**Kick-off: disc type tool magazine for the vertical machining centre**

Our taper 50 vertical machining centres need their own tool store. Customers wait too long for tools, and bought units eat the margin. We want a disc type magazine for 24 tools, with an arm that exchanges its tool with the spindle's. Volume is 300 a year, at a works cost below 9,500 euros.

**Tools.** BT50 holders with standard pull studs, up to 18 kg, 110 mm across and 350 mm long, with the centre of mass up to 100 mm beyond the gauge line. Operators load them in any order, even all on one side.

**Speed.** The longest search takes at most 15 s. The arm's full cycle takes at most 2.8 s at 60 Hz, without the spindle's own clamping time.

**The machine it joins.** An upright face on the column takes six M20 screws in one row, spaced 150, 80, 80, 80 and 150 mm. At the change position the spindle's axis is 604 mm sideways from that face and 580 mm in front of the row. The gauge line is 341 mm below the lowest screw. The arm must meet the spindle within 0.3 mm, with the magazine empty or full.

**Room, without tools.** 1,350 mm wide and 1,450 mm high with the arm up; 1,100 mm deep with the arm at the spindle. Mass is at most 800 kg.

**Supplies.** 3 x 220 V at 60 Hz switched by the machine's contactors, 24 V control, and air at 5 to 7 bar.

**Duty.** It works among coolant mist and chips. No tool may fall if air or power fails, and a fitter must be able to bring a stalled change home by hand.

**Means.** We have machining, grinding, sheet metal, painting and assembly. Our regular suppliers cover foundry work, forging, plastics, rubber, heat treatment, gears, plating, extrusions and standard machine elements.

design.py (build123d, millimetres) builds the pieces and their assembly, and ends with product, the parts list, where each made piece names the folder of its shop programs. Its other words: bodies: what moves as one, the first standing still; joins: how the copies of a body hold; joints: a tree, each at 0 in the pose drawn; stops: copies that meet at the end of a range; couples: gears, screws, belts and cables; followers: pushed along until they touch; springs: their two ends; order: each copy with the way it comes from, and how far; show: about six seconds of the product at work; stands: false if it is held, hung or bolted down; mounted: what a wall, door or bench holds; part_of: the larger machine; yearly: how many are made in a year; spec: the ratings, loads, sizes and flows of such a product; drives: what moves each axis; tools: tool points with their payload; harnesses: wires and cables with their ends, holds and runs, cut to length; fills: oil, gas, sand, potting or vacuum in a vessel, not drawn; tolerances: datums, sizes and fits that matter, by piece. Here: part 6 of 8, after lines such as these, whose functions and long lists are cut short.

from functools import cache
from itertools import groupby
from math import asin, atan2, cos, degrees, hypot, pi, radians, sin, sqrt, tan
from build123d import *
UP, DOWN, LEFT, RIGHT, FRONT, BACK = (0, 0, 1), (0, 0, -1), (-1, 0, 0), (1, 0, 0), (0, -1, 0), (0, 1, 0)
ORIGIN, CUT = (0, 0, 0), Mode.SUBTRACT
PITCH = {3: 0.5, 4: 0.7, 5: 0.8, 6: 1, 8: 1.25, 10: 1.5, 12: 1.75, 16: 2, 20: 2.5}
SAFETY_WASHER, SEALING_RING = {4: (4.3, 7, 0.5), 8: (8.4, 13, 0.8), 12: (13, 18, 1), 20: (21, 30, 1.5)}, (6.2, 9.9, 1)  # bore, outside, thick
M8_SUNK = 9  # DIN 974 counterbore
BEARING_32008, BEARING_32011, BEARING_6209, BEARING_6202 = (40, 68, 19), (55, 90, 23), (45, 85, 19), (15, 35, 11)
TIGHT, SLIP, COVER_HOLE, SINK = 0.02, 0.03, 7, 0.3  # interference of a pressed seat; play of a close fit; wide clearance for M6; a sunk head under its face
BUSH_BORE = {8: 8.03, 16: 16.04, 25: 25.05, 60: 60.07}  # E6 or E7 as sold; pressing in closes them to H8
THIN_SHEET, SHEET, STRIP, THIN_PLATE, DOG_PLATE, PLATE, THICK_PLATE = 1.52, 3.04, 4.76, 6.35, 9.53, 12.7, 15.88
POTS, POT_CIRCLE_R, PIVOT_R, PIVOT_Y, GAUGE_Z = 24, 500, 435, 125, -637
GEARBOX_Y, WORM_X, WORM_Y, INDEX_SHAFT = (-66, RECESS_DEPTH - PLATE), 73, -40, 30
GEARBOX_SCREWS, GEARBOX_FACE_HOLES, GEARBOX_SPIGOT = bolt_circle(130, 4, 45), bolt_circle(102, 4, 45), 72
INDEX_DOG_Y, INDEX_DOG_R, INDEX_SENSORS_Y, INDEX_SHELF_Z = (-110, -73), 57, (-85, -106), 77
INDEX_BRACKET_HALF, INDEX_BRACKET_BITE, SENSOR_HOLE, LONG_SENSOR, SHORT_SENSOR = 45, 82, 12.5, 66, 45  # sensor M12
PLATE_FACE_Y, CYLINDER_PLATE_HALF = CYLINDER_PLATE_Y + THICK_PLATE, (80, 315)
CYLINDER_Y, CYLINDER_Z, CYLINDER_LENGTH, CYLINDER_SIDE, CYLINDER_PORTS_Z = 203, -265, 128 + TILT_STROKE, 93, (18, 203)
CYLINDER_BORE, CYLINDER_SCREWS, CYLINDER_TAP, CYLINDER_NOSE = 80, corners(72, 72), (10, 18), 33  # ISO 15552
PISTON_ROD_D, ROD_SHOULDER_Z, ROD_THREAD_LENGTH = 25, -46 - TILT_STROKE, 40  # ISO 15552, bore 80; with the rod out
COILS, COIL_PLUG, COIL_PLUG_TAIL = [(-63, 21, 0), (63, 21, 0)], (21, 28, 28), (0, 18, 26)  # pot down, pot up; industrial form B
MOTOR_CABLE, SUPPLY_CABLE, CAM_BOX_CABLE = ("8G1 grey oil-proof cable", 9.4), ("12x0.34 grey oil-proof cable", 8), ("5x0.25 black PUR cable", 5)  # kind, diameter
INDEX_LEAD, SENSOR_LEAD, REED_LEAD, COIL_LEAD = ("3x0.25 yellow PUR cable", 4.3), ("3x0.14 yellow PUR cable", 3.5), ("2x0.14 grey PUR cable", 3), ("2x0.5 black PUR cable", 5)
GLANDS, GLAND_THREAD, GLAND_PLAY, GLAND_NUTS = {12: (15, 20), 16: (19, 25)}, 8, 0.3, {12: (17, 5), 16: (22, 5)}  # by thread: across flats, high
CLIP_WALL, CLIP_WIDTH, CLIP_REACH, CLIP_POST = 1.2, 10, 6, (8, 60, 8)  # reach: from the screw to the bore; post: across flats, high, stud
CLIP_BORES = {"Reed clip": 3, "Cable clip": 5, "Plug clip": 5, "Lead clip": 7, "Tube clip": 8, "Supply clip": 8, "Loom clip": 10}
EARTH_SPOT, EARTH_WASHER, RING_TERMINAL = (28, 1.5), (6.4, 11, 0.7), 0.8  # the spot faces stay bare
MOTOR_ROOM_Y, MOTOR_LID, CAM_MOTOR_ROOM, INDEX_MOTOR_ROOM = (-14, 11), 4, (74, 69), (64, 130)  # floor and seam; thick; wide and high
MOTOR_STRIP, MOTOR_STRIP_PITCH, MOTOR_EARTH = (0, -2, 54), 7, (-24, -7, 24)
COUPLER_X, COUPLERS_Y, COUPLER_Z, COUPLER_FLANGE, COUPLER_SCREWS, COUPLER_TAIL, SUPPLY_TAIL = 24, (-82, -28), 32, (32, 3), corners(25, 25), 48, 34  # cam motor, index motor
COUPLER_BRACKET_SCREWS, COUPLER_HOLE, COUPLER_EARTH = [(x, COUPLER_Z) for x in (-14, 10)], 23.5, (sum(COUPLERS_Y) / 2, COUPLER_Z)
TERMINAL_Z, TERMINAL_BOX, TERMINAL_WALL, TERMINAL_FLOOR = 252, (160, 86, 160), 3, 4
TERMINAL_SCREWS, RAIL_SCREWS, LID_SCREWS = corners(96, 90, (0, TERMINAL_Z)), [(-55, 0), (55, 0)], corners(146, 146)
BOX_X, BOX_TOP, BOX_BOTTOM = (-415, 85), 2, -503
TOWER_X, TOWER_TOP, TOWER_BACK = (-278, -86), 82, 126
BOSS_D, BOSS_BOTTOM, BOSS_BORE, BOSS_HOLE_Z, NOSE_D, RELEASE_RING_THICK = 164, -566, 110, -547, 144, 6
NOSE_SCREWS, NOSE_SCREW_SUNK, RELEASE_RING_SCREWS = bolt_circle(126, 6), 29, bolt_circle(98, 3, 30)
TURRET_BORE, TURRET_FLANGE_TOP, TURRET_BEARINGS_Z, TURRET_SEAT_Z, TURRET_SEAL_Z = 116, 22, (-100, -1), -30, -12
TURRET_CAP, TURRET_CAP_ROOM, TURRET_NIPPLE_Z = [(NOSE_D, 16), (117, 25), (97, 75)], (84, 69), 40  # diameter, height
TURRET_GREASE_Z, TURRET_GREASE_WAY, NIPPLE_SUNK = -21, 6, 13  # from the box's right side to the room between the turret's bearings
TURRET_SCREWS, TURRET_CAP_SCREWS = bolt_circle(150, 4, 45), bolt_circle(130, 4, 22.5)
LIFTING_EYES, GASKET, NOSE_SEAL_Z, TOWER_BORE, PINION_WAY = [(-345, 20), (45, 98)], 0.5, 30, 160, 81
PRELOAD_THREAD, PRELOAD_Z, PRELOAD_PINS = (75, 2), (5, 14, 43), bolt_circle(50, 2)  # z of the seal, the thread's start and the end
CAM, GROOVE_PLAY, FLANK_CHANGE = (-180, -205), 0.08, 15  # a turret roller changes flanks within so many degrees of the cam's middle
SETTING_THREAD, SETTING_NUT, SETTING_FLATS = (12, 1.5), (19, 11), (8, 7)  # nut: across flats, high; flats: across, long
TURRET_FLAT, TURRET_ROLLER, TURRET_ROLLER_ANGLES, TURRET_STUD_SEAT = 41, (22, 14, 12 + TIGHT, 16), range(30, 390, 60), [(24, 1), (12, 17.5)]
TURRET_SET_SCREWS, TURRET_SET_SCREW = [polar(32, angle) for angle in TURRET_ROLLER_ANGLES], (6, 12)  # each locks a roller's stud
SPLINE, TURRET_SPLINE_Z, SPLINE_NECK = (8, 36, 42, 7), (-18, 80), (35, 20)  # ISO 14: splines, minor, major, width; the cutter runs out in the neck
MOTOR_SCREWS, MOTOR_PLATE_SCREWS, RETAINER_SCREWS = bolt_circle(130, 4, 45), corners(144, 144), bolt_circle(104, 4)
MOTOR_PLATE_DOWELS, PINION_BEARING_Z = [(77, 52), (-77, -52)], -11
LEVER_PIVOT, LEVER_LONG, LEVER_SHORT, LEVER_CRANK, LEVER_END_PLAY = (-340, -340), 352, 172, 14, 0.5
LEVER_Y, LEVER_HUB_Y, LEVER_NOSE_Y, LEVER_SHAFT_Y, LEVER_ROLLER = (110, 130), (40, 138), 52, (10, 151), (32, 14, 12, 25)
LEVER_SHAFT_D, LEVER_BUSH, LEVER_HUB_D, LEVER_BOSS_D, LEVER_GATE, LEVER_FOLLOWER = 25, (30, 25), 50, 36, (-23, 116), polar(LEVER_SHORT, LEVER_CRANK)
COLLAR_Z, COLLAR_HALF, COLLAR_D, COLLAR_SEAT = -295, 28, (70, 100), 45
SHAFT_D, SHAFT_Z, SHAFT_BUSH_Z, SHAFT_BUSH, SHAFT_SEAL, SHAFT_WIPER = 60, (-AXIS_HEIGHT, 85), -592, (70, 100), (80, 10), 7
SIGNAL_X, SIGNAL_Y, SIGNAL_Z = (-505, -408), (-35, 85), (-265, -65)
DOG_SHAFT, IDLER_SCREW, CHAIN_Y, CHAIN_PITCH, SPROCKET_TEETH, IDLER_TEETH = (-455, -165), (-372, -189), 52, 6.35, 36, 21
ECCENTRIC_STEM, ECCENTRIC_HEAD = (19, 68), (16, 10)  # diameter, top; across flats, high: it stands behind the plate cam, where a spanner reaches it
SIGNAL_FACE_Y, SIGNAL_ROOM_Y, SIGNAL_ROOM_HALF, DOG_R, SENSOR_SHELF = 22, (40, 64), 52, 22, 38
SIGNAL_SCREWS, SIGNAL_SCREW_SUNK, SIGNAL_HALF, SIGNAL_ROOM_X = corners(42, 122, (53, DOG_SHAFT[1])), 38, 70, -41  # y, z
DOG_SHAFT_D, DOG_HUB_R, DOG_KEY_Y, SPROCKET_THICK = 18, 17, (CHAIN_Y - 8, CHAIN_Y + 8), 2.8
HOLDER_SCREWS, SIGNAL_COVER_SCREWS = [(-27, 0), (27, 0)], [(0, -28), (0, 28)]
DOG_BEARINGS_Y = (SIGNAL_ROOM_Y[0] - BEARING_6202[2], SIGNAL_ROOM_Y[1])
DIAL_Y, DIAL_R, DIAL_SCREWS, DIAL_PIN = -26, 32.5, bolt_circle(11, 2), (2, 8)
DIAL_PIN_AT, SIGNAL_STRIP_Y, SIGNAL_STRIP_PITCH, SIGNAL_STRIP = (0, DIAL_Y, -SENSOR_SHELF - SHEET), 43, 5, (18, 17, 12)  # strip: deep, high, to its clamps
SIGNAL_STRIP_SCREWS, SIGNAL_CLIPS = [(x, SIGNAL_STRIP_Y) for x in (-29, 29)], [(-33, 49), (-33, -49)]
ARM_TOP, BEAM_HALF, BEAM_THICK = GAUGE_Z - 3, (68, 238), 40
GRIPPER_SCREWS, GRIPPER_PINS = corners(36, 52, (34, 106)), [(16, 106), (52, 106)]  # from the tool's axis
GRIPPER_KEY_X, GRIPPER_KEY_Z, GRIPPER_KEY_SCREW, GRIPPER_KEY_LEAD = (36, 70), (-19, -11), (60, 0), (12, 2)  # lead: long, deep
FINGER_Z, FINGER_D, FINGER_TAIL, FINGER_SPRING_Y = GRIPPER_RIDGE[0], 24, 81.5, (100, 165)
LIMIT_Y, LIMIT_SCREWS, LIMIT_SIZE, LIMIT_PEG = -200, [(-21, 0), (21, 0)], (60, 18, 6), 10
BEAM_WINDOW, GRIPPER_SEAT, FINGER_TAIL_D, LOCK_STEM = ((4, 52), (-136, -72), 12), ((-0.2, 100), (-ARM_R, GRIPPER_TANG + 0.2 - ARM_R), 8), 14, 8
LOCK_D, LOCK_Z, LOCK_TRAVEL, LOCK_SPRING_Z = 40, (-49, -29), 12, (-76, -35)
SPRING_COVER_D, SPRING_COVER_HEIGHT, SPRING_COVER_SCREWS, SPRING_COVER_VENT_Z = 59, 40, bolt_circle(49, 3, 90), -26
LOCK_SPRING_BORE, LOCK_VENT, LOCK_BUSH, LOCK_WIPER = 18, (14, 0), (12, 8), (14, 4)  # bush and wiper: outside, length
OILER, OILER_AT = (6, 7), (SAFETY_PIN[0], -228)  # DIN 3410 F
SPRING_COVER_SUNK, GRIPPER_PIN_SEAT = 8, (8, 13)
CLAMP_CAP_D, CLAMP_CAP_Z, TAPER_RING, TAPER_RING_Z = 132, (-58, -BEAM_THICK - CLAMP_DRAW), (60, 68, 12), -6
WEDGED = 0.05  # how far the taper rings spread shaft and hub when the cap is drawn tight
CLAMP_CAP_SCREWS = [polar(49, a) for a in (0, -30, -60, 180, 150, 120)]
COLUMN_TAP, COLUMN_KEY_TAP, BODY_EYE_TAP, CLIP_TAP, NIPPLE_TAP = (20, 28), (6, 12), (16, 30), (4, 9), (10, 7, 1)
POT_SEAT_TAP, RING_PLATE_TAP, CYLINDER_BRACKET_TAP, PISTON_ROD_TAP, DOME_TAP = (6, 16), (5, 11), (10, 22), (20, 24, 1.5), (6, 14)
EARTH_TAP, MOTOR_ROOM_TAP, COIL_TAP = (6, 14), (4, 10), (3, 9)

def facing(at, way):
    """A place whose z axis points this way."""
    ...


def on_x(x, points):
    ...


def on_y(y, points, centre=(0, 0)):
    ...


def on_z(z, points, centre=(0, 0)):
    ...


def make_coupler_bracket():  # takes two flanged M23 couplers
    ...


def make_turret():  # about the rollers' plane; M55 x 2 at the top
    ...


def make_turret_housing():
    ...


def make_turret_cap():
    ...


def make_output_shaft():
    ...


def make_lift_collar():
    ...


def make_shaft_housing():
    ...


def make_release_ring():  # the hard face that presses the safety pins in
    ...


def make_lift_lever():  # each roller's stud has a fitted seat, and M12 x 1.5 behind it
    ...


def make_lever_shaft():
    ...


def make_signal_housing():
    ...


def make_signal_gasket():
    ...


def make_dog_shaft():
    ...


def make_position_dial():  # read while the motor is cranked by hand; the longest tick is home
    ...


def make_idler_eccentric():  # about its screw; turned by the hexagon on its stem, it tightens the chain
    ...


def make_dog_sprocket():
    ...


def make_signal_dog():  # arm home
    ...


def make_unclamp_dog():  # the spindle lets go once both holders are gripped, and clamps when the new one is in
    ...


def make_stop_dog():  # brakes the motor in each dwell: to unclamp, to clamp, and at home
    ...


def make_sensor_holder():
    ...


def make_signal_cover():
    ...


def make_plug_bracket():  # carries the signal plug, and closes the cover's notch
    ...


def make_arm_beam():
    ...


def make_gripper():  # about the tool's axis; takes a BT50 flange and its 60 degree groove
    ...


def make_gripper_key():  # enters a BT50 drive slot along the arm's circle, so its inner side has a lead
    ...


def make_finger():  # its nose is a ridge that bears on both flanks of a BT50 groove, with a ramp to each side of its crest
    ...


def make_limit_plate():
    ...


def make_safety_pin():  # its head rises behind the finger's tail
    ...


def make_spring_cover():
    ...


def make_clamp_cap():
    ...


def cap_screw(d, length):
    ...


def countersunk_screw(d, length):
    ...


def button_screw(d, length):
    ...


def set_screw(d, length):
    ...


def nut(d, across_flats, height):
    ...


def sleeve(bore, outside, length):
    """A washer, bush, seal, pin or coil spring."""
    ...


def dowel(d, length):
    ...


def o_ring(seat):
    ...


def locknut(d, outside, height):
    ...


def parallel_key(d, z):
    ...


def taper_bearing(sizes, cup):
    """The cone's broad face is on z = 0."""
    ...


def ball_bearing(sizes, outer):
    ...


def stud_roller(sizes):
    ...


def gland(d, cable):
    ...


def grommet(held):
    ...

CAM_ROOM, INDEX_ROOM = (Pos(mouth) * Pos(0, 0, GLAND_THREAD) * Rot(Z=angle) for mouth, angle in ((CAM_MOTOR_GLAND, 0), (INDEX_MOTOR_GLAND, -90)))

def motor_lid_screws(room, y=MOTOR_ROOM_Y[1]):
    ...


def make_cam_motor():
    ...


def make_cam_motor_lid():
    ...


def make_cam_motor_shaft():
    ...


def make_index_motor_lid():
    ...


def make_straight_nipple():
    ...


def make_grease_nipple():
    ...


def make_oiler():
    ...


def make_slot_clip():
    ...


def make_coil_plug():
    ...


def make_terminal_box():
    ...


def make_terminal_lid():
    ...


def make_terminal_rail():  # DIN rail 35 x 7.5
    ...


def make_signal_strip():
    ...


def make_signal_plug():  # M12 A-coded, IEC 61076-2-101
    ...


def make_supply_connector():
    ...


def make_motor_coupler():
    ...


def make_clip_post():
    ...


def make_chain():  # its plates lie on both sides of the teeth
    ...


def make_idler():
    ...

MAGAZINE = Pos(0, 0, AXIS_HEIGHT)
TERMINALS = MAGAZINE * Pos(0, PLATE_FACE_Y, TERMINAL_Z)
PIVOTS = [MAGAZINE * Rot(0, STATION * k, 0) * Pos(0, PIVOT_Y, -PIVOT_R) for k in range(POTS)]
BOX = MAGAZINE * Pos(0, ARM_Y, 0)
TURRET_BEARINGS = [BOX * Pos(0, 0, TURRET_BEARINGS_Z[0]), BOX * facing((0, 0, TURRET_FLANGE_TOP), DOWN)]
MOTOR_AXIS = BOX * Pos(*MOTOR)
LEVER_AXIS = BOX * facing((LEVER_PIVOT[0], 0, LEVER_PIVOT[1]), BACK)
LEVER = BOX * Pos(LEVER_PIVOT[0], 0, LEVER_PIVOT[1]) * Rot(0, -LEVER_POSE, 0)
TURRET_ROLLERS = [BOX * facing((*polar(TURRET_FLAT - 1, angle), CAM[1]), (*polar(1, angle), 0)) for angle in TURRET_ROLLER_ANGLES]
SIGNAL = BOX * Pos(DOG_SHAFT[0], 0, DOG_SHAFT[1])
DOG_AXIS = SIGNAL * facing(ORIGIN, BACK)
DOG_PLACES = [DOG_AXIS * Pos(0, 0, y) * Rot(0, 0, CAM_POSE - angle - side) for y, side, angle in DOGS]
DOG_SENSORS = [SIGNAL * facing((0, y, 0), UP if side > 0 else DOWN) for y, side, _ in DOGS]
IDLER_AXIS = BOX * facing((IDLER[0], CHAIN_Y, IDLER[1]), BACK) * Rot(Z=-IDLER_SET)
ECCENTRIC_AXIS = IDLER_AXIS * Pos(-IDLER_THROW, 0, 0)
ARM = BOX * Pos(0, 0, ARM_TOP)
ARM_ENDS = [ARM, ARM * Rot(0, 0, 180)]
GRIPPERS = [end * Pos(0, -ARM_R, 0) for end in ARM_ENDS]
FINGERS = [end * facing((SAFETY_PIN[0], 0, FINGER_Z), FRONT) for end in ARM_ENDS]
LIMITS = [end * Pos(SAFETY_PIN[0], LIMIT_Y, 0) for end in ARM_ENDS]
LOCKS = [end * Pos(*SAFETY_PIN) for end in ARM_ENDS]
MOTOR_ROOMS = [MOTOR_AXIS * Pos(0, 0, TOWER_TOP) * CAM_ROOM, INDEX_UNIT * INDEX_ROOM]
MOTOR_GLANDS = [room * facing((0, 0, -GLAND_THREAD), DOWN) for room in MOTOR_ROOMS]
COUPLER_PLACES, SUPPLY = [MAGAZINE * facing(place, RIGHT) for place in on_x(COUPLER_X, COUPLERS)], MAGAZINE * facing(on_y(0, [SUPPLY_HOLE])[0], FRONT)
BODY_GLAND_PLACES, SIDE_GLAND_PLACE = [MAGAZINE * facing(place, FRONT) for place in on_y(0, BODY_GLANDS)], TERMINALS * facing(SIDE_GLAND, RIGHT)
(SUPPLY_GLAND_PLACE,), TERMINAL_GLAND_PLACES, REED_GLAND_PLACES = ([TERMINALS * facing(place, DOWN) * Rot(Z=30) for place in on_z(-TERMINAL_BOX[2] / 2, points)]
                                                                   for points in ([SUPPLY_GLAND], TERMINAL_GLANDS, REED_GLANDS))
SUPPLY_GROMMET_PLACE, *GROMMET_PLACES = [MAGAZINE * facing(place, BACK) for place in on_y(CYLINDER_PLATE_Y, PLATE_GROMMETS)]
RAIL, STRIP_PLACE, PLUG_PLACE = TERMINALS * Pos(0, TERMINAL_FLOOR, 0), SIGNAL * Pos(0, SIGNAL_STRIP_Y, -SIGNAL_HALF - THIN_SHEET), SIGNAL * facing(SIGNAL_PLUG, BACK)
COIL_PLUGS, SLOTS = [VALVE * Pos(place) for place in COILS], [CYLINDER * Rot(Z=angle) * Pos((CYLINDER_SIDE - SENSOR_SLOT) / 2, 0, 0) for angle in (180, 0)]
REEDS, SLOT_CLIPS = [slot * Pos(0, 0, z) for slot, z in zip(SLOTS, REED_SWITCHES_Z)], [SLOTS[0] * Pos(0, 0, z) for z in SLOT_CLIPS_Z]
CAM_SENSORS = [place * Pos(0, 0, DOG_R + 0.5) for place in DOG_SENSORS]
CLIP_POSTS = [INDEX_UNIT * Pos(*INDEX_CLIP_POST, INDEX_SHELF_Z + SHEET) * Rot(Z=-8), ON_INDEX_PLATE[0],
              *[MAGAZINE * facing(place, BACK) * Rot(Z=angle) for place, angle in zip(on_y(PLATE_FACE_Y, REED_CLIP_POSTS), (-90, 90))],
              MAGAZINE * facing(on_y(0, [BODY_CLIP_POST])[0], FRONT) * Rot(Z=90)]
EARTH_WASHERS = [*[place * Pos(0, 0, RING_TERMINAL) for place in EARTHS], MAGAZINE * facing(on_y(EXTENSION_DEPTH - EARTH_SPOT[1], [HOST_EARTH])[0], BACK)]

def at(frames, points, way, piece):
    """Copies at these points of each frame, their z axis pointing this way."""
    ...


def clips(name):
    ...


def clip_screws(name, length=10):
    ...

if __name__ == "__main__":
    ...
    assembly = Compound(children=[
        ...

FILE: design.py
        *at(MOTOR_AXIS, on_z(TOWER_TOP - SINK, MOTOR_PLATE_SCREWS), UP, countersunk_screw(8, 30)),  # Motor plate screw
        *at(MOTOR_AXIS, on_z(TOWER_TOP, MOTOR_PLATE_DOWELS), DOWN, dowel(8, 30)),  # Motor plate dowel
        MOTOR_AXIS * Pos(0, 0, TOWER_TOP) * make_cam_motor(),  # Cam motor-1
        MOTOR_AXIS * Pos(0, 0, TOWER_TOP) * make_cam_motor_shaft(),  # Cam motor shaft-1
        *at(MOTOR_AXIS, on_z(TOWER_TOP - THICK_PLATE + SINK, MOTOR_SCREWS), DOWN, countersunk_screw(8, 30)),  # Cam motor screw
        BOX * make_turret_housing(),  # Turret housing-1
        BOX * Pos(0, 0, TURRET_SEAL_Z) * o_ring(TURRET_BORE),  # Turret housing O-ring-1
        *at(BOX, on_z(TURRET_FLANGE_TOP - M8_SUNK, TURRET_SCREWS), UP, cap_screw(8, 25)),  # Turret housing screw
        BOX * Pos(0, 0, TURRET_FLANGE_TOP) * make_turret_cap(),  # Turret cap-1
        *at(BOX, on_z(TURRET_FLANGE_TOP + 9, TURRET_CAP_SCREWS), UP, cap_screw(6, 20)),  # Turret cap screw
        BOX * facing((0, TURRET_CAP[2][0] / 2, TURRET_FLANGE_TOP + TURRET_NIPPLE_Z), BACK) * make_grease_nipple(),  # Grease nipple-2
        BOX * facing((BOX_X[1] - NIPPLE_SUNK, 0, TURRET_GREASE_Z), RIGHT) * make_straight_nipple(),  # Turret nipple-1
        BOX * Pos(0, 0, CAM[1]) * make_turret(),  # Turret-1
        *[place * stud_roller(TURRET_ROLLER) for place in TURRET_ROLLERS],  # Turret roller
        *at(BOX, on_z(CAM[1] + TURRET_SPLINE_Z[0], TURRET_SET_SCREWS), DOWN, set_screw(*TURRET_SET_SCREW)),  # Turret set screw
        *[place * taper_bearing(BEARING_32011, False) for place in TURRET_BEARINGS],  # Turret bearing cone
        *[place * taper_bearing(BEARING_32011, True) for place in TURRET_BEARINGS],  # Turret bearing cup
        *[BOX * Pos(0, 0, TURRET_FLANGE_TOP + z) * locknut(55, 75, 11) for z in (0, 11)],  # Turret locknut
        BOX * make_output_shaft(),  # Output shaft-1
        BOX * Pos(0, 0, COLLAR_Z) * make_lift_collar(),  # Lift collar-1
        BOX * Pos(0, 0, COLLAR_Z + COLLAR_HALF) * locknut(45, 65, 10),  # Collar locknut-1
        BOX * Pos(0, 0, BOSS_BOTTOM) * make_shaft_housing(),  # Shaft housing-1
        *at(BOX, on_z(GAUGE_Z + RELEASE_RING_THICK + NOSE_SCREW_SUNK, NOSE_SCREWS), DOWN, cap_screw(8, 50)),  # Shaft housing screw
        BOX * Pos(0, 0, SHAFT_BUSH_Z) * sleeve(BUSH_BORE[SHAFT_D], SHAFT_BUSH[0] + 3 * TIGHT, SHAFT_BUSH[1]),  # Shaft bush-1
        BOX * Pos(0, 0, BOSS_BOTTOM + NOSE_SEAL_Z) * o_ring(BOSS_BORE),  # Shaft housing O-ring-1
        BOX * Pos(0, 0, GAUGE_Z + RELEASE_RING_THICK + SHAFT_WIPER) * sleeve(SHAFT_D - SLIP, *SHAFT_SEAL),  # Shaft seal-1
        BOX * Pos(0, 0, GAUGE_Z + RELEASE_RING_THICK) * sleeve(SHAFT_D - SLIP, SHAFT_SEAL[0], SHAFT_WIPER),  # Shaft wiper-1
        BOX * Pos(0, 0, GAUGE_Z) * make_release_ring(),  # Release ring-1
        *at(BOX, on_z(GAUGE_Z, RELEASE_RING_SCREWS), DOWN, countersunk_screw(5, 16)),  # Release ring screw
        LEVER * make_lift_lever(),  # Lift lever-1
        *at(LEVER, [*on_y(LEVER_Y[0], [LEVER_FOLLOWER]), (LEVER_LONG, LEVER_NOSE_Y, 0)], FRONT, stud_roller(LEVER_ROLLER)),  # Lever roller
        *[LEVER_AXIS * Pos(0, 0, y) * sleeve(BUSH_BORE[LEVER_SHAFT_D], LEVER_BUSH[0] + 2 * TIGHT, LEVER_BUSH[1]) for y in (LEVER_HUB_Y[0], LEVER_HUB_Y[1] - LEVER_BUSH[1])],  # Lever bush
        LEVER_AXIS * Pos(0, 0, LEVER_SHAFT_Y[0]) * make_lever_shaft(),  # Lever shaft-1

        SIGNAL * make_signal_housing(),  # Signal housing-1
        BOX * Pos(BOX_X[0] - GASKET, 0, 0) * make_signal_gasket(),  # Signal gasket-1
        *at(BOX, on_x(SIGNAL_X[0] + 4 + SIGNAL_SCREW_SUNK, SIGNAL_SCREWS), LEFT, sleeve(*SEALING_RING)),  # Signal sealing ring
        *at(BOX, on_x(SIGNAL_X[0] + 4 + SIGNAL_SCREW_SUNK - SEALING_RING[2], SIGNAL_SCREWS), LEFT, cap_screw(6, 60)),  # Signal housing screw
        DOG_AXIS * make_dog_shaft(),  # Dog shaft-1
        *[DOG_AXIS * Pos(0, 0, y) * ball_bearing(BEARING_6202, False) for y in DOG_BEARINGS_Y],  # Dog bearing inner
        *[DOG_AXIS * Pos(0, 0, y) * ball_bearing(BEARING_6202, True) for y in DOG_BEARINGS_Y],  # Dog bearing outer
        DOG_AXIS * Pos(0, 0, SIGNAL_FACE_Y) * sleeve(DOG_SHAFT_D - SLIP, BEARING_6202[1], 7),  # Dog shaft seal-1
        DOG_AXIS * parallel_key(BEARING_6202[0], DOG_KEY_Y),  # Dog shaft key-1
        DOG_AXIS * Pos(0, 0, CHAIN_Y) * make_dog_sprocket(),  # Dog sprocket-1
        BOX * Pos(0, CHAIN_Y, 0) * make_chain(),  # Chain-1
        IDLER_AXIS * make_idler(),  # Idler-1
        ECCENTRIC_AXIS * make_idler_eccentric(),  # Idler eccentric-1
        ECCENTRIC_AXIS * Pos(0, 0, ECCENTRIC_STEM[1]) * sleeve(*SAFETY_WASHER[8]),  # Idler washer-1
        ECCENTRIC_AXIS * Pos(0, 0, ECCENTRIC_STEM[1] + SAFETY_WASHER[8][2]) * cap_screw(8, 90),  # Idler screw-1
        DOG_PLACES[0] * make_signal_dog(),  # Signal dog-1
        DOG_PLACES[1] * make_unclamp_dog(),  # Unclamp dog-1
        DOG_PLACES[2] * make_stop_dog(),  # Stop dog-1
        *at(DOG_PLACES, [(SLIP / 2 - DOG_HUB_R, 0, 0)], LEFT, set_screw(5, 8)),  # Signal dog screw
        SIGNAL * make_sensor_holder(),  # Sensor holder-1
        *at(SIGNAL, on_y(SIGNAL_FACE_Y - SHEET, HOLDER_SCREWS), FRONT, cap_screw(5, 12)),  # Sensor holder screw
        *[place * sleeve(0, 12, SHORT_SENSOR) for place in CAM_SENSORS],  # Cam sensor
        *[place * Pos(0, 0, z) * nut(12, 17, 4) for z in (SENSOR_SHELF + SHEET, SENSOR_SHELF - 4) for place in DOG_SENSORS],  # Cam sensor nut
        DOG_AXIS * Pos(0, 0, DIAL_Y) * make_position_dial(),  # Position dial-1
        *at(DOG_AXIS, on_z(DIAL_Y - THIN_SHEET, DIAL_SCREWS), DOWN, cap_screw(3, 8)),  # Dial screw
        SIGNAL * facing(DIAL_PIN_AT, UP) * dowel(*DIAL_PIN),  # Dial pin-1
        SIGNAL * make_signal_cover(),  # Signal cover-1
        *at(SIGNAL, on_y(SIGNAL_Y[1] + THIN_SHEET, SIGNAL_COVER_SCREWS), BACK, button_screw(5, 10)),  # Signal cover screw

        SUPPLY * make_supply_connector(),  # Supply connector-1
        MAGAZINE * make_coupler_bracket(),  # Coupler bracket-1
        *at(MAGAZINE, on_y(-SHEET, COUPLER_BRACKET_SCREWS), FRONT, sleeve(*EARTH_WASHER)),  # Coupler bracket washer
        *at(MAGAZINE, on_y(-SHEET - EARTH_WASHER[2], COUPLER_BRACKET_SCREWS), FRONT, cap_screw(6, 16)),  # Coupler bracket screw
        COUPLER_PLACES[0] * make_motor_coupler(),  # Cam motor coupler-1
        COUPLER_PLACES[1] * make_motor_coupler(),  # Index motor coupler-1
        *at(COUPLER_PLACES, on_z(-COUPLER_FLANGE[1], COUPLER_SCREWS), DOWN, cap_screw(3, 8)),  # Coupler screw
        *[place * gland(16, MOTOR_CABLE) for place in MOTOR_GLANDS],  # Motor gland
        *[room * facing(MOTOR_EARTH, BACK) * Pos(0, 0, RING_TERMINAL) * sleeve(*SAFETY_WASHER[4]) for room in MOTOR_ROOMS],  # Motor earth washer
        *[room * facing(MOTOR_EARTH, BACK) * Pos(0, 0, RING_TERMINAL + SAFETY_WASHER[4][2]) * cap_screw(4, 10) for room in MOTOR_ROOMS],  # Motor earth screw
        MOTOR_ROOMS[0] * make_cam_motor_lid(),  # Cam motor lid-1
        MOTOR_ROOMS[1] * make_index_motor_lid(),  # Index motor lid-1
        *[screw for place, room in zip(MOTOR_ROOMS, (CAM_MOTOR_ROOM, INDEX_MOTOR_ROOM))
          for screw in at(place, motor_lid_screws(room, MOTOR_ROOM_Y[1] + MOTOR_LID), BACK, countersunk_screw(4, 12))],  # Motor lid screw
        *[place * sleeve(*EARTH_WASHER) for place in EARTH_WASHERS],  # Earth washer
        *[place * Pos(0, 0, EARTH_WASHER[2]) * cap_screw(6, 12) for place in EARTH_WASHERS],  # Earth screw
        MAGAZINE * facing((COUPLER_X, *COUPLER_EARTH), LEFT) * nut(6, 10, 5.2),  # Earth nut-1
        *[place * gland(12, CAM_BOX_CABLE) for place in BODY_GLAND_PLACES],  # Body gland
        SUPPLY_GROMMET_PLACE * grommet(SUPPLY_CABLE),  # Supply grommet-1
        *[place * grommet(CAM_BOX_CABLE) for place in GROMMET_PLACES],  # Plate grommet
        TERMINALS * make_terminal_box(),  # Terminal box-1
        *at(MAGAZINE, on_y(PLATE_FACE_Y + TERMINAL_FLOOR, TERMINAL_SCREWS), BACK, cap_screw(5, 12)),  # Terminal box screw
        RAIL * make_terminal_rail(),  # Terminal rail-1
        *at(RAIL, on_y(1, RAIL_SCREWS), BACK, cap_screw(5, 16)),  # Terminal rail screw
        TERMINALS * Pos(0, TERMINAL_BOX[1], 0) * make_terminal_lid(),  # Terminal lid-1
        *at(TERMINALS, on_y(TERMINAL_BOX[1] + 4, LID_SCREWS), BACK, cap_screw(4, 12)),  # Terminal lid screw
        SUPPLY_GLAND_PLACE * gland(16, SUPPLY_CABLE),  # Supply gland-1
        SUPPLY_GLAND_PLACE * facing((0, 0, -TERMINAL_WALL), DOWN) * nut(16, *GLAND_NUTS[16]),  # Supply gland nut-1
        *[place * gland(12, CAM_BOX_CABLE) for place in TERMINAL_GLAND_PLACES],  # Terminal gland
        *[place * gland(12, SENSOR_LEAD) for place in REED_GLAND_PLACES],  # Reed gland
        SIDE_GLAND_PLACE * gland(12, SENSOR_LEAD),  # Side gland-1
        *at([*TERMINAL_GLAND_PLACES, *REED_GLAND_PLACES, SIDE_GLAND_PLACE], [(0, 0, -TERMINAL_WALL)], DOWN, nut(12, *GLAND_NUTS[12])),  # Gland nut
        *[place * make_coil_plug() for place in COIL_PLUGS],  # Coil plug
        *at(COIL_PLUGS, [(0, COIL_PLUG[1], 0)], BACK, cap_screw(3, 35)),  # Coil plug screw
        SIGNAL * make_plug_bracket(),  # Plug bracket-1
        PLUG_PLACE * make_signal_plug(),  # Signal plug-1
        PLUG_PLACE * facing((0, 0, -THIN_SHEET), DOWN) * nut(16, 19, 3),  # Signal plug nut-1
        STRIP_PLACE * make_signal_strip(),  # Signal terminal strip-1
        *at(SIGNAL, on_z(-SIGNAL_HALF - THIN_SHEET - 4, SIGNAL_STRIP_SCREWS), DOWN, cap_screw(4, 12)),  # Signal strip screw
        *[place * make_clip_post() for place in CLIP_POSTS],  # Clip post
        *clips("Reed clip"),  # Reed clip
        *clip_screws("Reed clip"),  # Reed clip screw
        *clips("Cable clip"),  # Cable clip
        *clip_screws("Cable clip"),  # Cable clip screw
        *clips("Plug clip"),  # Plug clip
        *clip_screws("Plug clip"),  # Plug clip screw
        *clips("Lead clip"),  # Lead clip
        *clip_screws("Lead clip"),  # Lead clip screw
        *clips("Tube clip"),  # Tube clip
        *clip_screws("Tube clip"),  # Tube clip screw
        *clips("Supply clip"),  # Supply clip
        *clip_screws("Supply clip", 16),  # Supply clip screw
        *clips("Loom clip"),  # Loom clip
        *clip_screws("Loom clip"),  # Loom clip screw
        *[place * make_slot_clip() for place in SLOT_CLIPS],  # Slot clip

        ARM * make_arm_beam(),  # Arm beam-1
        *[ARM * Pos(0, 0, TAPER_RING_Z - k * TAPER_RING[2]) * sleeve(SHAFT_D - SLIP - WEDGED, TAPER_RING[1] + WEDGED, TAPER_RING[2]) for k in (1, 2)],  # Taper ring
        ARM * make_clamp_cap(),  # Clamp cap-1
        *at(ARM, on_z(CLAMP_CAP_Z[0] + M8_SUNK, CLAMP_CAP_SCREWS), DOWN, sleeve(*SAFETY_WASHER[8])),  # Clamp cap washer
        *at(ARM, on_z(CLAMP_CAP_Z[0] + M8_SUNK - SAFETY_WASHER[8][2], CLAMP_CAP_SCREWS), DOWN, cap_screw(8, 20)),  # Clamp cap screw
        *[place * make_gripper() for place in GRIPPERS],  # Gripper
        *at(GRIPPERS, on_z(-M8_SUNK, GRIPPER_SCREWS), UP, sleeve(*SAFETY_WASHER[8])),  # Gripper washer
        *at(GRIPPERS, on_z(SAFETY_WASHER[8][2] - M8_SUNK, GRIPPER_SCREWS), UP, cap_screw(8, 20)),  # Gripper screw
        *at(GRIPPERS, on_z(-2, GRIPPER_PINS), DOWN, dowel(8, 30)),  # Gripper dowel
        *at(GRIPPERS, on_z(GRIPPER_KEY_Z[1], [GRIPPER_KEY_SCREW]), UP, make_gripper_key()),  # Gripper key
        *at(GRIPPERS, on_z(GRIPPER_KEY_Z[1], [GRIPPER_KEY_SCREW]), UP, countersunk_screw(6, 16)),  # Gripper key screw
        *[place * make_finger() for place in FINGERS],  # Finger
        *[place * Pos(0, 0, FINGER_SPRING_Y[0]) * sleeve(17, 22, FINGER_SPRING_Y[1] - FINGER_SPRING_Y[0]) for place in FINGERS],  # Finger spring
        *[place * make_limit_plate() for place in LIMITS],  # Limit plate
        *at(LIMITS, on_z(0, LIMIT_SCREWS), UP, countersunk_screw(5, 16)),  # Limit plate screw
        *[place * make_safety_pin() for place in LOCKS],  # Safety pin
        *at(LOCKS, [(0, 0, -LOCK_WIPER[1])], DOWN, sleeve(BUSH_BORE[LOCK_STEM], LOCK_BUSH[0] + 2 * TIGHT, LOCK_BUSH[1])),  # Safety pin bush
        *at(LOCKS, [ORIGIN], DOWN, sleeve(LOCK_STEM - 0.05, *LOCK_WIPER)),  # Safety pin wiper
        *at(ARM_ENDS, on_z(0, [OILER_AT]), UP, make_oiler()),  # Finger oiler
        *[place * Pos(0, 0, LOCK_SPRING_Z[0]) * sleeve(13, 16.2, LOCK_SPRING_Z[1] - LOCK_SPRING_Z[0]) for place in LOCKS],  # Safety spring
        *[place * Pos(0, 0, -BEAM_THICK) * make_spring_cover() for place in LOCKS],  # Spring cover
        *at(LOCKS, on_z(SPRING_COVER_SUNK - BEAM_THICK - SPRING_COVER_HEIGHT, SPRING_COVER_SCREWS), DOWN, sleeve(*SAFETY_WASHER[4])),  # Spring cover washer
        *at(LOCKS, on_z(SPRING_COVER_SUNK - BEAM_THICK - SPRING_COVER_HEIGHT - SAFETY_WASHER[4][2], SPRING_COVER_SCREWS), DOWN, cap_screw(4, 40)),  # Spring cover screw
    ])


# ---- Product

BLUE, GREY, BLACK, BRIGHT = "#dfe8fa paint", "#d9d9d9 paint", "blackened steel", "steel"
IRON, MILD, C45, ALLOY, NITRIDING = "cast iron GJL-300", "mild steel S235", "steel C45", "alloy steel 42CrMo4", "nitriding steel 31CrMoV9"
POT_NUMBERS, DOG_NAMES = range(1, len(PIVOTS) + 1), ("Signal dog", "Unclamp dog", "Stop dog")


def copies(name, count, first=1):
    return [f"{name}-{k}" for k in range(first, first + (count if isinstance(count, int) else len(count)))]


def ones(*names):
    return [f"{name}-1" for name in names]


def point(place, local=ORIGIN):
    return [round(v, 4) for v in (place * Pos(*local)).position]


def heading(place, local=UP):
    return [round(v, 6) for v in (place * Pos(*local)).position - place.position]


def made(material, finish, *names):
    return {name: {"folder": name.lower().replace(" ", "_"), "material": material, "finish": finish} for name in names}


def standard(size, *names):
    return {name: {"bought": size, **({"finish": "zinc steel"} if size.startswith("ISO") else {})} for name in names}


def bought(what, material, finish, grams, *threads, **words):
    return {"bought": what, "material": material, "finish": finish, "grams": grams, **({"threads": list(threads)} if threads else {}), **words}


def thread(male, d, pitch, start, end):
    start, end = ((0, 0, p) if isinstance(p, (int, float)) else p for p in (start, end))
    return {"male": male, "d": d, "pitch": pitch, "from": start, "to": end}


def taps(points, way, d, depth, pitch=None):
    return [thread(False, d, pitch or PITCH[d], p, tuple(Vector(p) + Vector(way) * depth)) for p in points]


def room_taps(place, room):
    """The threads of a motor's terminal room: gland, earth screw and lid."""
    return [*taps([point(place)], DOWN, 16, GLAND_THREAD, 1.5), *taps([point(place, p) for p in (MOTOR_EARTH, *motor_lid_screws(room))], heading(place, FRONT), *MOTOR_ROOM_TAP)]


def put(names, way=None, travel=60, **words):
    return {"put": [names] if isinstance(names, str) else names, **({"from": way, "travel": travel} if way else {}), **words}


def group(name, *assembly_steps):
    return {"group": name, "steps": list(assembly_steps)}


def joint(name, kind, on, moves, place, axis, **words):
    return {"name": name, "type": kind, "on": on, "moves": moves, "at": point(place), "axis": axis, **words}


CAM_MOTOR = "geared brake motor 1.1 kW, 4-pole, 3 x 220 V 60 Hz 4.6 A, thermal protector, 1:14, flange 162, shaft 28 x 60"
INDEX_MOTOR = "worm geared brake motor 0.75 kW, 4-pole, 3 x 220 V 60 Hz 3.3 A, thermal protector, 1:60, double shaft"
AIR_CYLINDER = "air cylinder ISO 15552 80 x 100, cushioned, magnetic piston"
PINION_BEARING, DOG_BEARING = (f"sealed ball bearing {size}-2RS, greased for life" for size in (6209, 6202))  # both stand over the oil
BEVEL_GEAR = "stock straight bevel gear of a lapped 1:5 pair, module 4, generated and case hardened"
ENCLOSURE = "terminal enclosure 160 x 160 x 90, IP65, supplied drilled"
COUPLER = "M23 power coupler with flange and cable clamp, pins 3 + PE + 4, PE on the shell, 630 V 20 A and 250 V 7 A, IP67"
PIECES = {
    **made(IRON, BLUE, "Body"),
    **made(IRON, GREY, "Upper bracket", "Lower bracket", "Cam housing", "Main cover", "Turret housing", "Shaft housing"),
    **made("ductile iron GJS-600", "cast iron", "Lift lever"),
    **made("aluminium A356", "aluminium", "Tool disc"),
    **made("aluminium 6061-T6", "aluminium", "Turret cap", "Signal housing", "Cylinder bracket"),
    **made(MILD, BLUE, "Left rim strip", "Right rim strip"),
    **made(MILD, GREY, "Seat plate", "Index plate", "Cylinder plate", "Motor plate", "Index dog"),

    **made(MILD, "zinc steel", "Ring plate", "Bearing retainer", "Sensor holder", "Signal dog", "Spring cover"),
    **made("steel DC01", BLUE, "Wrap cover", "Wrap hoop", "Index sensor bracket"),
    **made("aluminium 5052-H32", "aluminium", "Position dial"),
    **made("steel DC01", GREY, "Signal cover"),
    **made("free-cutting steel 11SMnPb30", "zinc steel", "Dome rod", "Preload plug"),
    **made("case-hardening steel 16MnCr5", "blackened steel", "Detent ring"),
    **made(C45, BRIGHT, "Pivot pin", "Guide rod", "Dog shaft", "Lever shaft", "Finger", "Safety pin", "Release ring"),
    **made(C45, "nickel", "Arm beam", "Gripper", "Positioning key"),
    **made(C45, BLACK, "Disc driver", "Tilt block", "Tail pin", "Tail roller", "Cam sprocket", "Dog sprocket", "Gripper key", "Limit plate"),
    **made(ALLOY, BRIGHT, "Cam shaft", "Output shaft", "Clamp cap", "Idler eccentric"),
    **made(NITRIDING, BRIGHT, "Globoidal cam", "Plate cam"), **made(ALLOY, BRIGHT, "Pinion shaft"), **made(C45, BLACK, "Setting rod"),
    **made(NITRIDING, BRIGHT, "Turret", "Lift collar"),
    **made("PA6-GF30", "black plastic", "Tool pot"),
    **made("PA6 cast", "black plastic", "Pot seat"),
    **made("acetal (POM)", "white plastic", "Wear pad"), **made("UHMW-PE", "white plastic", "Wear strip"), **made("acetal (POM)", "white plastic", "Pot cap"),
    **made("rubber NBR", "black rubber", "Cover gasket", "Signal gasket"),
    **standard("ORING 105x3", "Shaft housing O-ring"), **standard("ORING 111x3", "Turret housing O-ring"), **standard("ORING 63x3", "Preload plug O-ring"),
    **made("ABS", "#dfe8fa plastic", "Dome"), **made(MILD, "zinc steel", "Unclamp dog", "Stop dog"),
    **made("wear steel 450 HB", BLACK, "Geneva ring"), **made(C45, BRIGHT, "Eccentric sleeve"), **made("steel DC01", "zinc steel", "Coupler bracket", "Plug bracket"),
    **standard("ISO4762 M16x70", "Foot bolt"), **standard("ISO4017 M16x45", "Bracket bolt"), **standard("ISO7089 M16", "Foot washer", "Bracket washer"),
    **standard("ISO4762 M12x35", "Cylinder plate screw"), **standard("ISO10642 M10x35", "Cylinder bracket screw"),
    **standard("ISO4762 M10x30", "Index plate bolt"), **standard("ISO7089 M10", "Index plate washer"),
    **standard("ISO4762 M8x50", "Shaft housing screw"), **standard("ISO4762 M10x55", "Cylinder screw"),
    **standard("ISO4762 M8x90", "Idler screw"), **standard("ISO4762 M8x25", "Turret housing screw"),
    **standard("ISO4762 M8x20", "Pivot screw", "Cover screw", "Clamp cap screw", "Gripper screw", "Geneva ring screw"), **standard("ISO4017 M8x12", "Home dog"),
    **standard("ISO10642 M8x30", "Motor plate screw", "Cam motor screw"), **standard("ISO10642 M8x25", "Index motor screw"),
    **standard("ISO4762 M8x16", "Index dog screw"), **standard("ISO4762 M6x60", "Signal housing screw"),
    **standard("ISO4762 M6x20", "Pot seat screw", "Turret cap screw"), **standard("ISO4762 M6x16", "Seat plate screw", "Retainer screw", "Coupler bracket screw"),
    **standard("ISO4762 M6x12", "Index sensor bracket screw", "Earth screw"), **standard("ISO4762 M5x16", "Terminal rail screw"),
    **standard("ISO4762 M5x12", "Terminal box screw", "Sensor holder screw"), **standard("ISO4762 M4x40", "Spring cover screw"),
    **standard("ISO4762 M4x30", "Valve screw"), **standard("ISO4762 M4x12", "Terminal lid screw", "Signal strip screw"),
    **standard("ISO4762 M4x10", "Reed clip screw", "Cable clip screw", "Plug clip screw", "Lead clip screw", "Tube clip screw", "Loom clip screw", "Motor earth screw"),
    **standard("ISO4762 M4x16", "Supply clip screw"), **standard("ISO10642 M4x12", "Motor lid screw"),
    **standard("ISO4762 M3x35", "Coil plug screw"), **standard("ISO4762 M3x8", "Dial screw", "Coupler screw"),
    **standard("ISO4032 M6", "Earth nut"), **standard("ISO4035 M12x1.5", "Driver roller nut"),
    **standard("ISO10642 M6x16", "Positioning key screw", "Wear pad screw", "Wear strip screw", "Gripper key screw", "Pinion screw"),
    **standard("ISO10642 M5x16", "Release ring screw", "Limit plate screw"), **standard("ISO10642 M5x12", "Rim strip screw"),
    **standard("ISO7380 M6x16", "Dome screw"), **standard("ISO7380 M6x12", "Wrap screw"), **standard("ISO7380 M5x12", "Ring plate screw"), **standard("ISO7380 M5x10", "Signal cover screw"),
    **standard("ISO4026 M12x12", "Detent plug"), **standard("ISO4026 M8x10", "Driver set screw"), **standard("ISO4026 M5x8", "Signal dog screw"),
    **standard("ISO4026 M6x12", "Turret set screw"),
    **standard("ISO4035 M20x1.5", "Disc roller nut", "Rod nut"), **standard("BALL 10", "Detent ball"),
    **standard("ISO2338 8x30", "Cover dowel", "Gripper dowel", "Geneva ring dowel", "Motor plate dowel"), **standard("ISO2338 8x24", "Index plate dowel"),
    **standard("ISO2338 2x8", "Dial pin"),
    "Pinion bearing inner": bought(PINION_BEARING, "steel", BRIGHT, 150), "Pinion bearing outer": bought(PINION_BEARING, "steel", BRIGHT, 270),
    "Dog bearing inner": bought(DOG_BEARING, "steel", BRIGHT, 15), "Dog bearing outer": bought(DOG_BEARING, "steel", BRIGHT, 30),
    "Bevel wheel": bought(f"{BEVEL_GEAR}, 90 teeth, bore 45 with keyway", "steel", BRIGHT, 8600),
    "Bevel pinion": bought(f"{BEVEL_GEAR}, 18 teeth, bore 28 with keyway", "steel", BRIGHT, 730),
    "Pinion key": bought("parallel key DIN 6885 A 8 x 7 x 32", "steel", BRIGHT, 13), "Pinion washer": bought("countersunk shaft end washer 36 x 4 for M6", "steel", BLACK, 30),
    "Cam bearing cone": bought("taper roller bearing 32008", "steel", BRIGHT, 190), "Cam bearing cup": bought("taper roller bearing 32008", "steel", BRIGHT, 90),
    "Turret bearing cone": bought("taper roller bearing 32011", "steel", BRIGHT, 380), "Turret bearing cup": bought("taper roller bearing 32011", "steel", BRIGHT, 180),
    **{name: bought("locknut KM9, M45 x 1.5, self-locking", "steel", BRIGHT, 120, thread(False, 45, 1.5, 0, 10)) for name in ("Cam locknut", "Collar locknut")},
    "Turret locknut": bought("locknut KM11, M55 x 2", "steel", BRIGHT, 160, thread(False, 55, 2, 0, 11)),
    "Preload locknut": bought("locknut KM15, M75 x 2", "steel", BRIGHT, 290, thread(False, *PRELOAD_THREAD, 0, 13)),
    "Setting rod nut": bought("sealing locknut M12 x 1.5 with polyamide ring", "steel", "zinc steel", 16, thread(False, *SETTING_THREAD, 0, SETTING_NUT[1])),
    "Disc roller": bought("stud cam follower CF20, 52 x 24, sealed", "steel", BRIGHT, 460, thread(True, 20, 1.5, -19, -40)),
    "Driver roller": bought("stud cam follower CF12, 30 x 14, sealed", "steel", BRIGHT, 95, thread(True, 12, 1.5, -12, -25)),
    "Lever roller": bought("stud cam follower CF12-1, 32 x 14", "steel", BRIGHT, 105, thread(True, 12, 1.5, -12, -25)),
    "Turret roller": bought("needle cam follower 22 x 14, plain stud 12 x 16", "steel", BRIGHT, 55),
    "Shaft bush": bought("bronze bush 60 x 70 x 100, bore E6, oil grooved", "bronze", "bronze", 890),
    "Lever bush": bought("bronze bush 25 x 30 x 25, bore E6", "bronze", "bronze", 47),
    "Guide bush": bought("sintered bronze bush 16 x 20 x 30", "bronze", "bronze", 25),
    "Safety pin bush": bought("sintered bronze bush 8 x 12 x 8", "bronze", "bronze", 3.5),
    "Safety pin wiper": bought("rod wiper 8 x 14 x 4", "rubber NBR", "black rubber", 1),
    "Finger oiler": bought("drive-in ball oiler DIN 3410 F 6", "brass", "brass", 1),
    **{name: bought("ribbed safety washer for M8, 8.4 x 13 x 0.8", "steel", BLACK, 0.5) for name in ("Gripper washer", "Clamp cap washer", "Idler washer", "Pivot lock washer", "Home dog washer")},
    "Driver roller washer": bought("ribbed safety washer for M12, 13 x 18 x 1", "steel", BLACK, 1),
    "Disc roller washer": bought("ribbed safety washer for M20, 21 x 30 x 1.5", "steel", BLACK, 4),
    "Signal sealing ring": bought("sealing ring DIN 7603 A 6 x 10 x 1", "copper", "copper", 0.4),
    **{name: bought("ribbed safety washer for M4, 4.3 x 7 x 0.5", "steel", BLACK, 0.1) for name in ("Spring cover washer", "Motor earth washer")},
    "Shaft seal": bought("twin-lip seal TC4 for stroke and rotation, 60 x 80 x 10", "rubber NBR", "black rubber", 45),
    "Shaft wiper": bought("metal-cased rod wiper 60 x 80 x 7", "rubber PU", "black rubber", 35),
    "Cam support ring": bought("support ring DIN 988 S 40 x 50 x 2.5, hardened", "spring steel", BRIGHT, 14),
    "Cam shim": bought("bearing shim ring 60 x 68 x 0.5", "steel", BRIGHT, 3),  # centres the cam's rib on the turret
    "Pinion shim": bought("shim ring 28 x 54 x 0.5", "steel", BRIGHT, 6),  # sets the pinion's mounting distance
    "Dog shaft seal": bought("lip seal 18 x 35 x 7", "rubber NBR", "black rubber", 9),
    "Cam key": bought("parallel key DIN 6885 A 14 x 9 x 125", "steel", BRIGHT, 120), "Driver key": bought("parallel key DIN 6885 A 8 x 7 x 36", "steel", BRIGHT, 15),
    **{name: bought("parallel key DIN 6885 A 5 x 5 x 16", "steel", BRIGHT, 3) for name in ("Dog shaft key", "Index dog key")},
    "Index dog lock washer": bought("wedge lock washer pair DIN 25201 M8", "steel", "zinc steel", 2),
    **{name: bought("grease nipple DIN 71412 C, M10 x 1, 90 degrees", "steel", "zinc steel", 15, thread(True, 10, 1, 0, -5.5))
       for name in ("Grease nipple", "Guide ring nipple", "Fork nipple")},
    "Turret nipple": bought("grease nipple DIN 71412 A, M10 x 1, straight", "steel", "zinc steel", 7, thread(True, 10, 1, 0, -5.5)),
    **{name: bought("serrated lock washer DIN 6798 A M6", "spring steel", "zinc steel", 0.4) for name in ("Earth washer", "Coupler bracket washer")},
    "Holding valve": bought("piloted check valve with one-way throttle G3/8, push-in 8, pilot 4", "brass", "nickel", 110, thread(True, 16.66, 1.337, 0, -9)),
    "Taper ring": bought("taper locking ring pair 60 x 68 x 12", "steel", BRIGHT, 70),
    "Tail shim": bought("shim ring DIN 988 12 x 18 x 1", "steel", BRIGHT, 1),
    "Tail circlip": bought("circlip DIN 471 12 x 1", "spring steel", BLACK, 0.5, flexible=True),
    "Pivot washer": bought("clamp washer 8.4 x 30 x 3", "steel", BLACK, 15),
    "Index dog washer": bought("washer ISO 7093 M8", "steel", "brass", 6), "Dome washer": bought("washer ISO 7093 M6", "steel", "zinc steel", 3),
    "Detent spring": bought("compression spring 1.8 x 9.8, ends ground, shot peened, free length 20, 38 N/mm", "spring steel", BRIGHT, 3.5),
    "Finger spring": bought("compression spring 2.5 x 22, free length 85, 4.5 N/mm", "spring steel", BRIGHT, 33),
    "Safety spring": bought("compression spring 1.6 x 16.2, free length 62, 2.1 N/mm", "spring steel", BRIGHT, 9),
    "Chain": bought("roller chain ANSI 25, 126 links", "steel", BLACK, 110),
    "Idler": bought("idler sprocket ANSI 25, 21 teeth, bronze bushed, bore 25", "steel", BLACK, 55),
    "Oil plug": bought("socket plug M20 x 1.5 with seal", "steel", "zinc steel", 35, thread(True, 20, 1.5, 0, -10)),
    "Breather plug": bought("filler plug M20 x 1.5 with seal and flush sintered breather", "brass", "zinc steel", 30, thread(True, 20, 1.5, 0, -10)),
    "Sight glass": bought("oil sight glass M26 x 1.5 with seal", "brass", "brass", 50, thread(True, 26, 1.5, 0, -11)),
    "Cam motor": bought(CAM_MOTOR, "aluminium", "#b4b4b4 paint", 20000, *taps(on_z(0, MOTOR_SCREWS), UP, 8, 16), *room_taps(CAM_ROOM, CAM_MOTOR_ROOM)),
    "Cam motor shaft": bought(CAM_MOTOR, "steel", BRIGHT, 600),
    "Index motor": bought(INDEX_MOTOR, "aluminium", "#b4b4b4 paint", 19000, *taps(on_y(GEARBOX_Y[1], GEARBOX_SCREWS), FRONT, 8, 15),
                          *taps(on_y(GEARBOX_Y[0], GEARBOX_FACE_HOLES), BACK, 6, 14), *room_taps(INDEX_ROOM, INDEX_MOTOR_ROOM)),
    "Cam motor lid": bought("terminal box lid 80 x 80 with gasket, supplied with its box", "aluminium", "#b4b4b4 paint", 70),
    "Index motor lid": bought("terminal box lid 70 x 146 with gasket, supplied with its box", "aluminium", "#b4b4b4 paint", 220),
    "Index motor shaft": bought(INDEX_MOTOR, "steel", BRIGHT, 1300, thread(False, 8, 1.25, INDEX_DOG_Y[0] + 0.5, INDEX_DOG_Y[0] + 17)),
    "Cylinder": bought(AIR_CYLINDER, "aluminium", "aluminium", 2400, *taps(on_z(0, CYLINDER_SCREWS), UP, *CYLINDER_TAP),
                       *taps([(0, CYLINDER_SIDE / 2, z) for z in CYLINDER_PORTS_Z], FRONT, 16.66, 12.5, 1.337)),
    "Piston rod": bought(AIR_CYLINDER, "steel", "chrome", 1200, thread(True, *PISTON_ROD_TAP[::2], ROD_SHOULDER_Z, ROD_SHOULDER_Z - ROD_THREAD_LENGTH)),
    "Throttle": bought("one-way throttle elbow G3/8, push-in 8", "brass", "nickel", 60, thread(True, 16.66, 1.337, 0, -9)),
    "Reed switch": bought("reed switch 24 V with slot clamp and 1 m lead", "plastic", "black plastic", 2),
    "Valve": bought("5/2 double-solenoid valve 24 V 3 W with push-in 8 fittings, a branch 4 and silencers", "aluminium", "aluminium", 350, *taps(COILS, FRONT, *COIL_TAP)),
    "Coil plug": bought("moulded plug, industrial form B, 24 V 4 A, with suppressor, gasket and 1 m lead, IP67", "TPU", "black plastic", 18),
    "Air inlet": bought("bulkhead union G1/4, push-in 8", "brass", "nickel", 40, thread(True, 13.16, 1.337, 0, -30)),
    "Supply connector": bought("M23 signal panel connector with cable clamp, 12 pins, 160 V 7 A, M25 thread, IP67", "brass", "nickel", 90, thread(True, 25, 1.5, 0, -14)),
    **{name: bought(f"{COUPLER}, coding {k}", "brass", "nickel", 130) for k, name in enumerate(("Cam motor coupler", "Index motor coupler"), 1)},
    "Signal plug": bought("M12 panel plug, A-coded, 5 pins with wires, 60 V 4 A, M16 thread, IP67", "brass", "nickel", 18, thread(True, 16, 1.5, 0, -GLAND_THREAD)),
    "Signal plug nut": bought("flat nut M16 x 1.5", "brass", "nickel", 3, thread(False, 16, 1.5, 0, 3)),
    **{name: bought(f"sealing grommet for hole 12, wall 16, cable {span} mm", "rubber NBR", "black rubber", 2) for name, span in (("Supply grommet", "7 to 8"), ("Plate grommet", "4 to 5"))},
    **{name: bought(f"P-clip for cable {bore}, screw M4", "PA6", "black plastic", 1) for name, bore in CLIP_BORES.items()},
    "Slot clip": bought("cable clip for slot 5, cable 3", "PA6", "black plastic", 0.2),
    "Clip post": bought("hexagon spacer M4 x 60, male and female", "steel", "zinc steel", 25, thread(True, 4, 0.7, 0, -CLIP_POST[2]), *taps([(0, 0, CLIP_POST[1])], DOWN, *CLIP_TAP)),
    "Terminal box": bought(ENCLOSURE, "PC-ABS V0", "light grey plastic", 330, *taps(on_y(TERMINAL_BOX[1], LID_SCREWS), FRONT, 4, 12)),
    "Terminal lid": bought("lid with gasket for terminal enclosure 160 x 160", "PC-ABS V0", "light grey plastic", 115),
    "Terminal rail": bought("terminal strip, 12 three-tier blocks and end stops on their rail, both lower tiers bridged, 0.14 to 1.5 mm2, 250 V 10 A", "PA6 V0", "grey plastic", 280),
    "Signal terminal strip": bought("nine-way terminal strip, poles 1-4-7 and 3-6-9 bridged, 0.14 to 1.5 mm2, 250 V 10 A", "PA6 V0", "black plastic", 25),
    **{name: bought(f"cable gland M{d} x 1.5 for {span} mm, IP68", "PA6", "grey plastic", d / 2, thread(True, d, 1.5, 0, -GLAND_THREAD))
       for d, span, names in ((16, "5 to 10", ("Motor gland", "Supply gland")), (12, "3.5 to 7", ("Terminal gland", "Body gland")), (12, "2 to 5", ("Reed gland", "Side gland")))
       for name in names},
    **{name: bought(f"gland locknut M{d} x 1.5", "PA6", "grey plastic", 1, thread(False, d, 1.5, 0, GLAND_NUTS[d][1])) for name, d in (("Gland nut", 12), ("Supply gland nut", 16))},
    "Index sensor": bought("inductive sensor M12 x 66, 24 V PNP normally open, 2 m lead", "brass", "black plastic", 35, thread(True, 12, 1, 0, 60)),
    **{name: bought("inductive sensor M12 x 45, 24 V PNP normally open, 2 m lead", "brass", "nickel", 25, thread(True, 12, 1, 0, 40)) for name in ("Cam sensor", "Home sensor")},
    **{name: bought("sensor nut M12 x 1", "brass", "nickel", 4, thread(False, 12, 1, 0, 4)) for name in ("Index sensor nut", "Cam sensor nut", "Home sensor nut")},
}
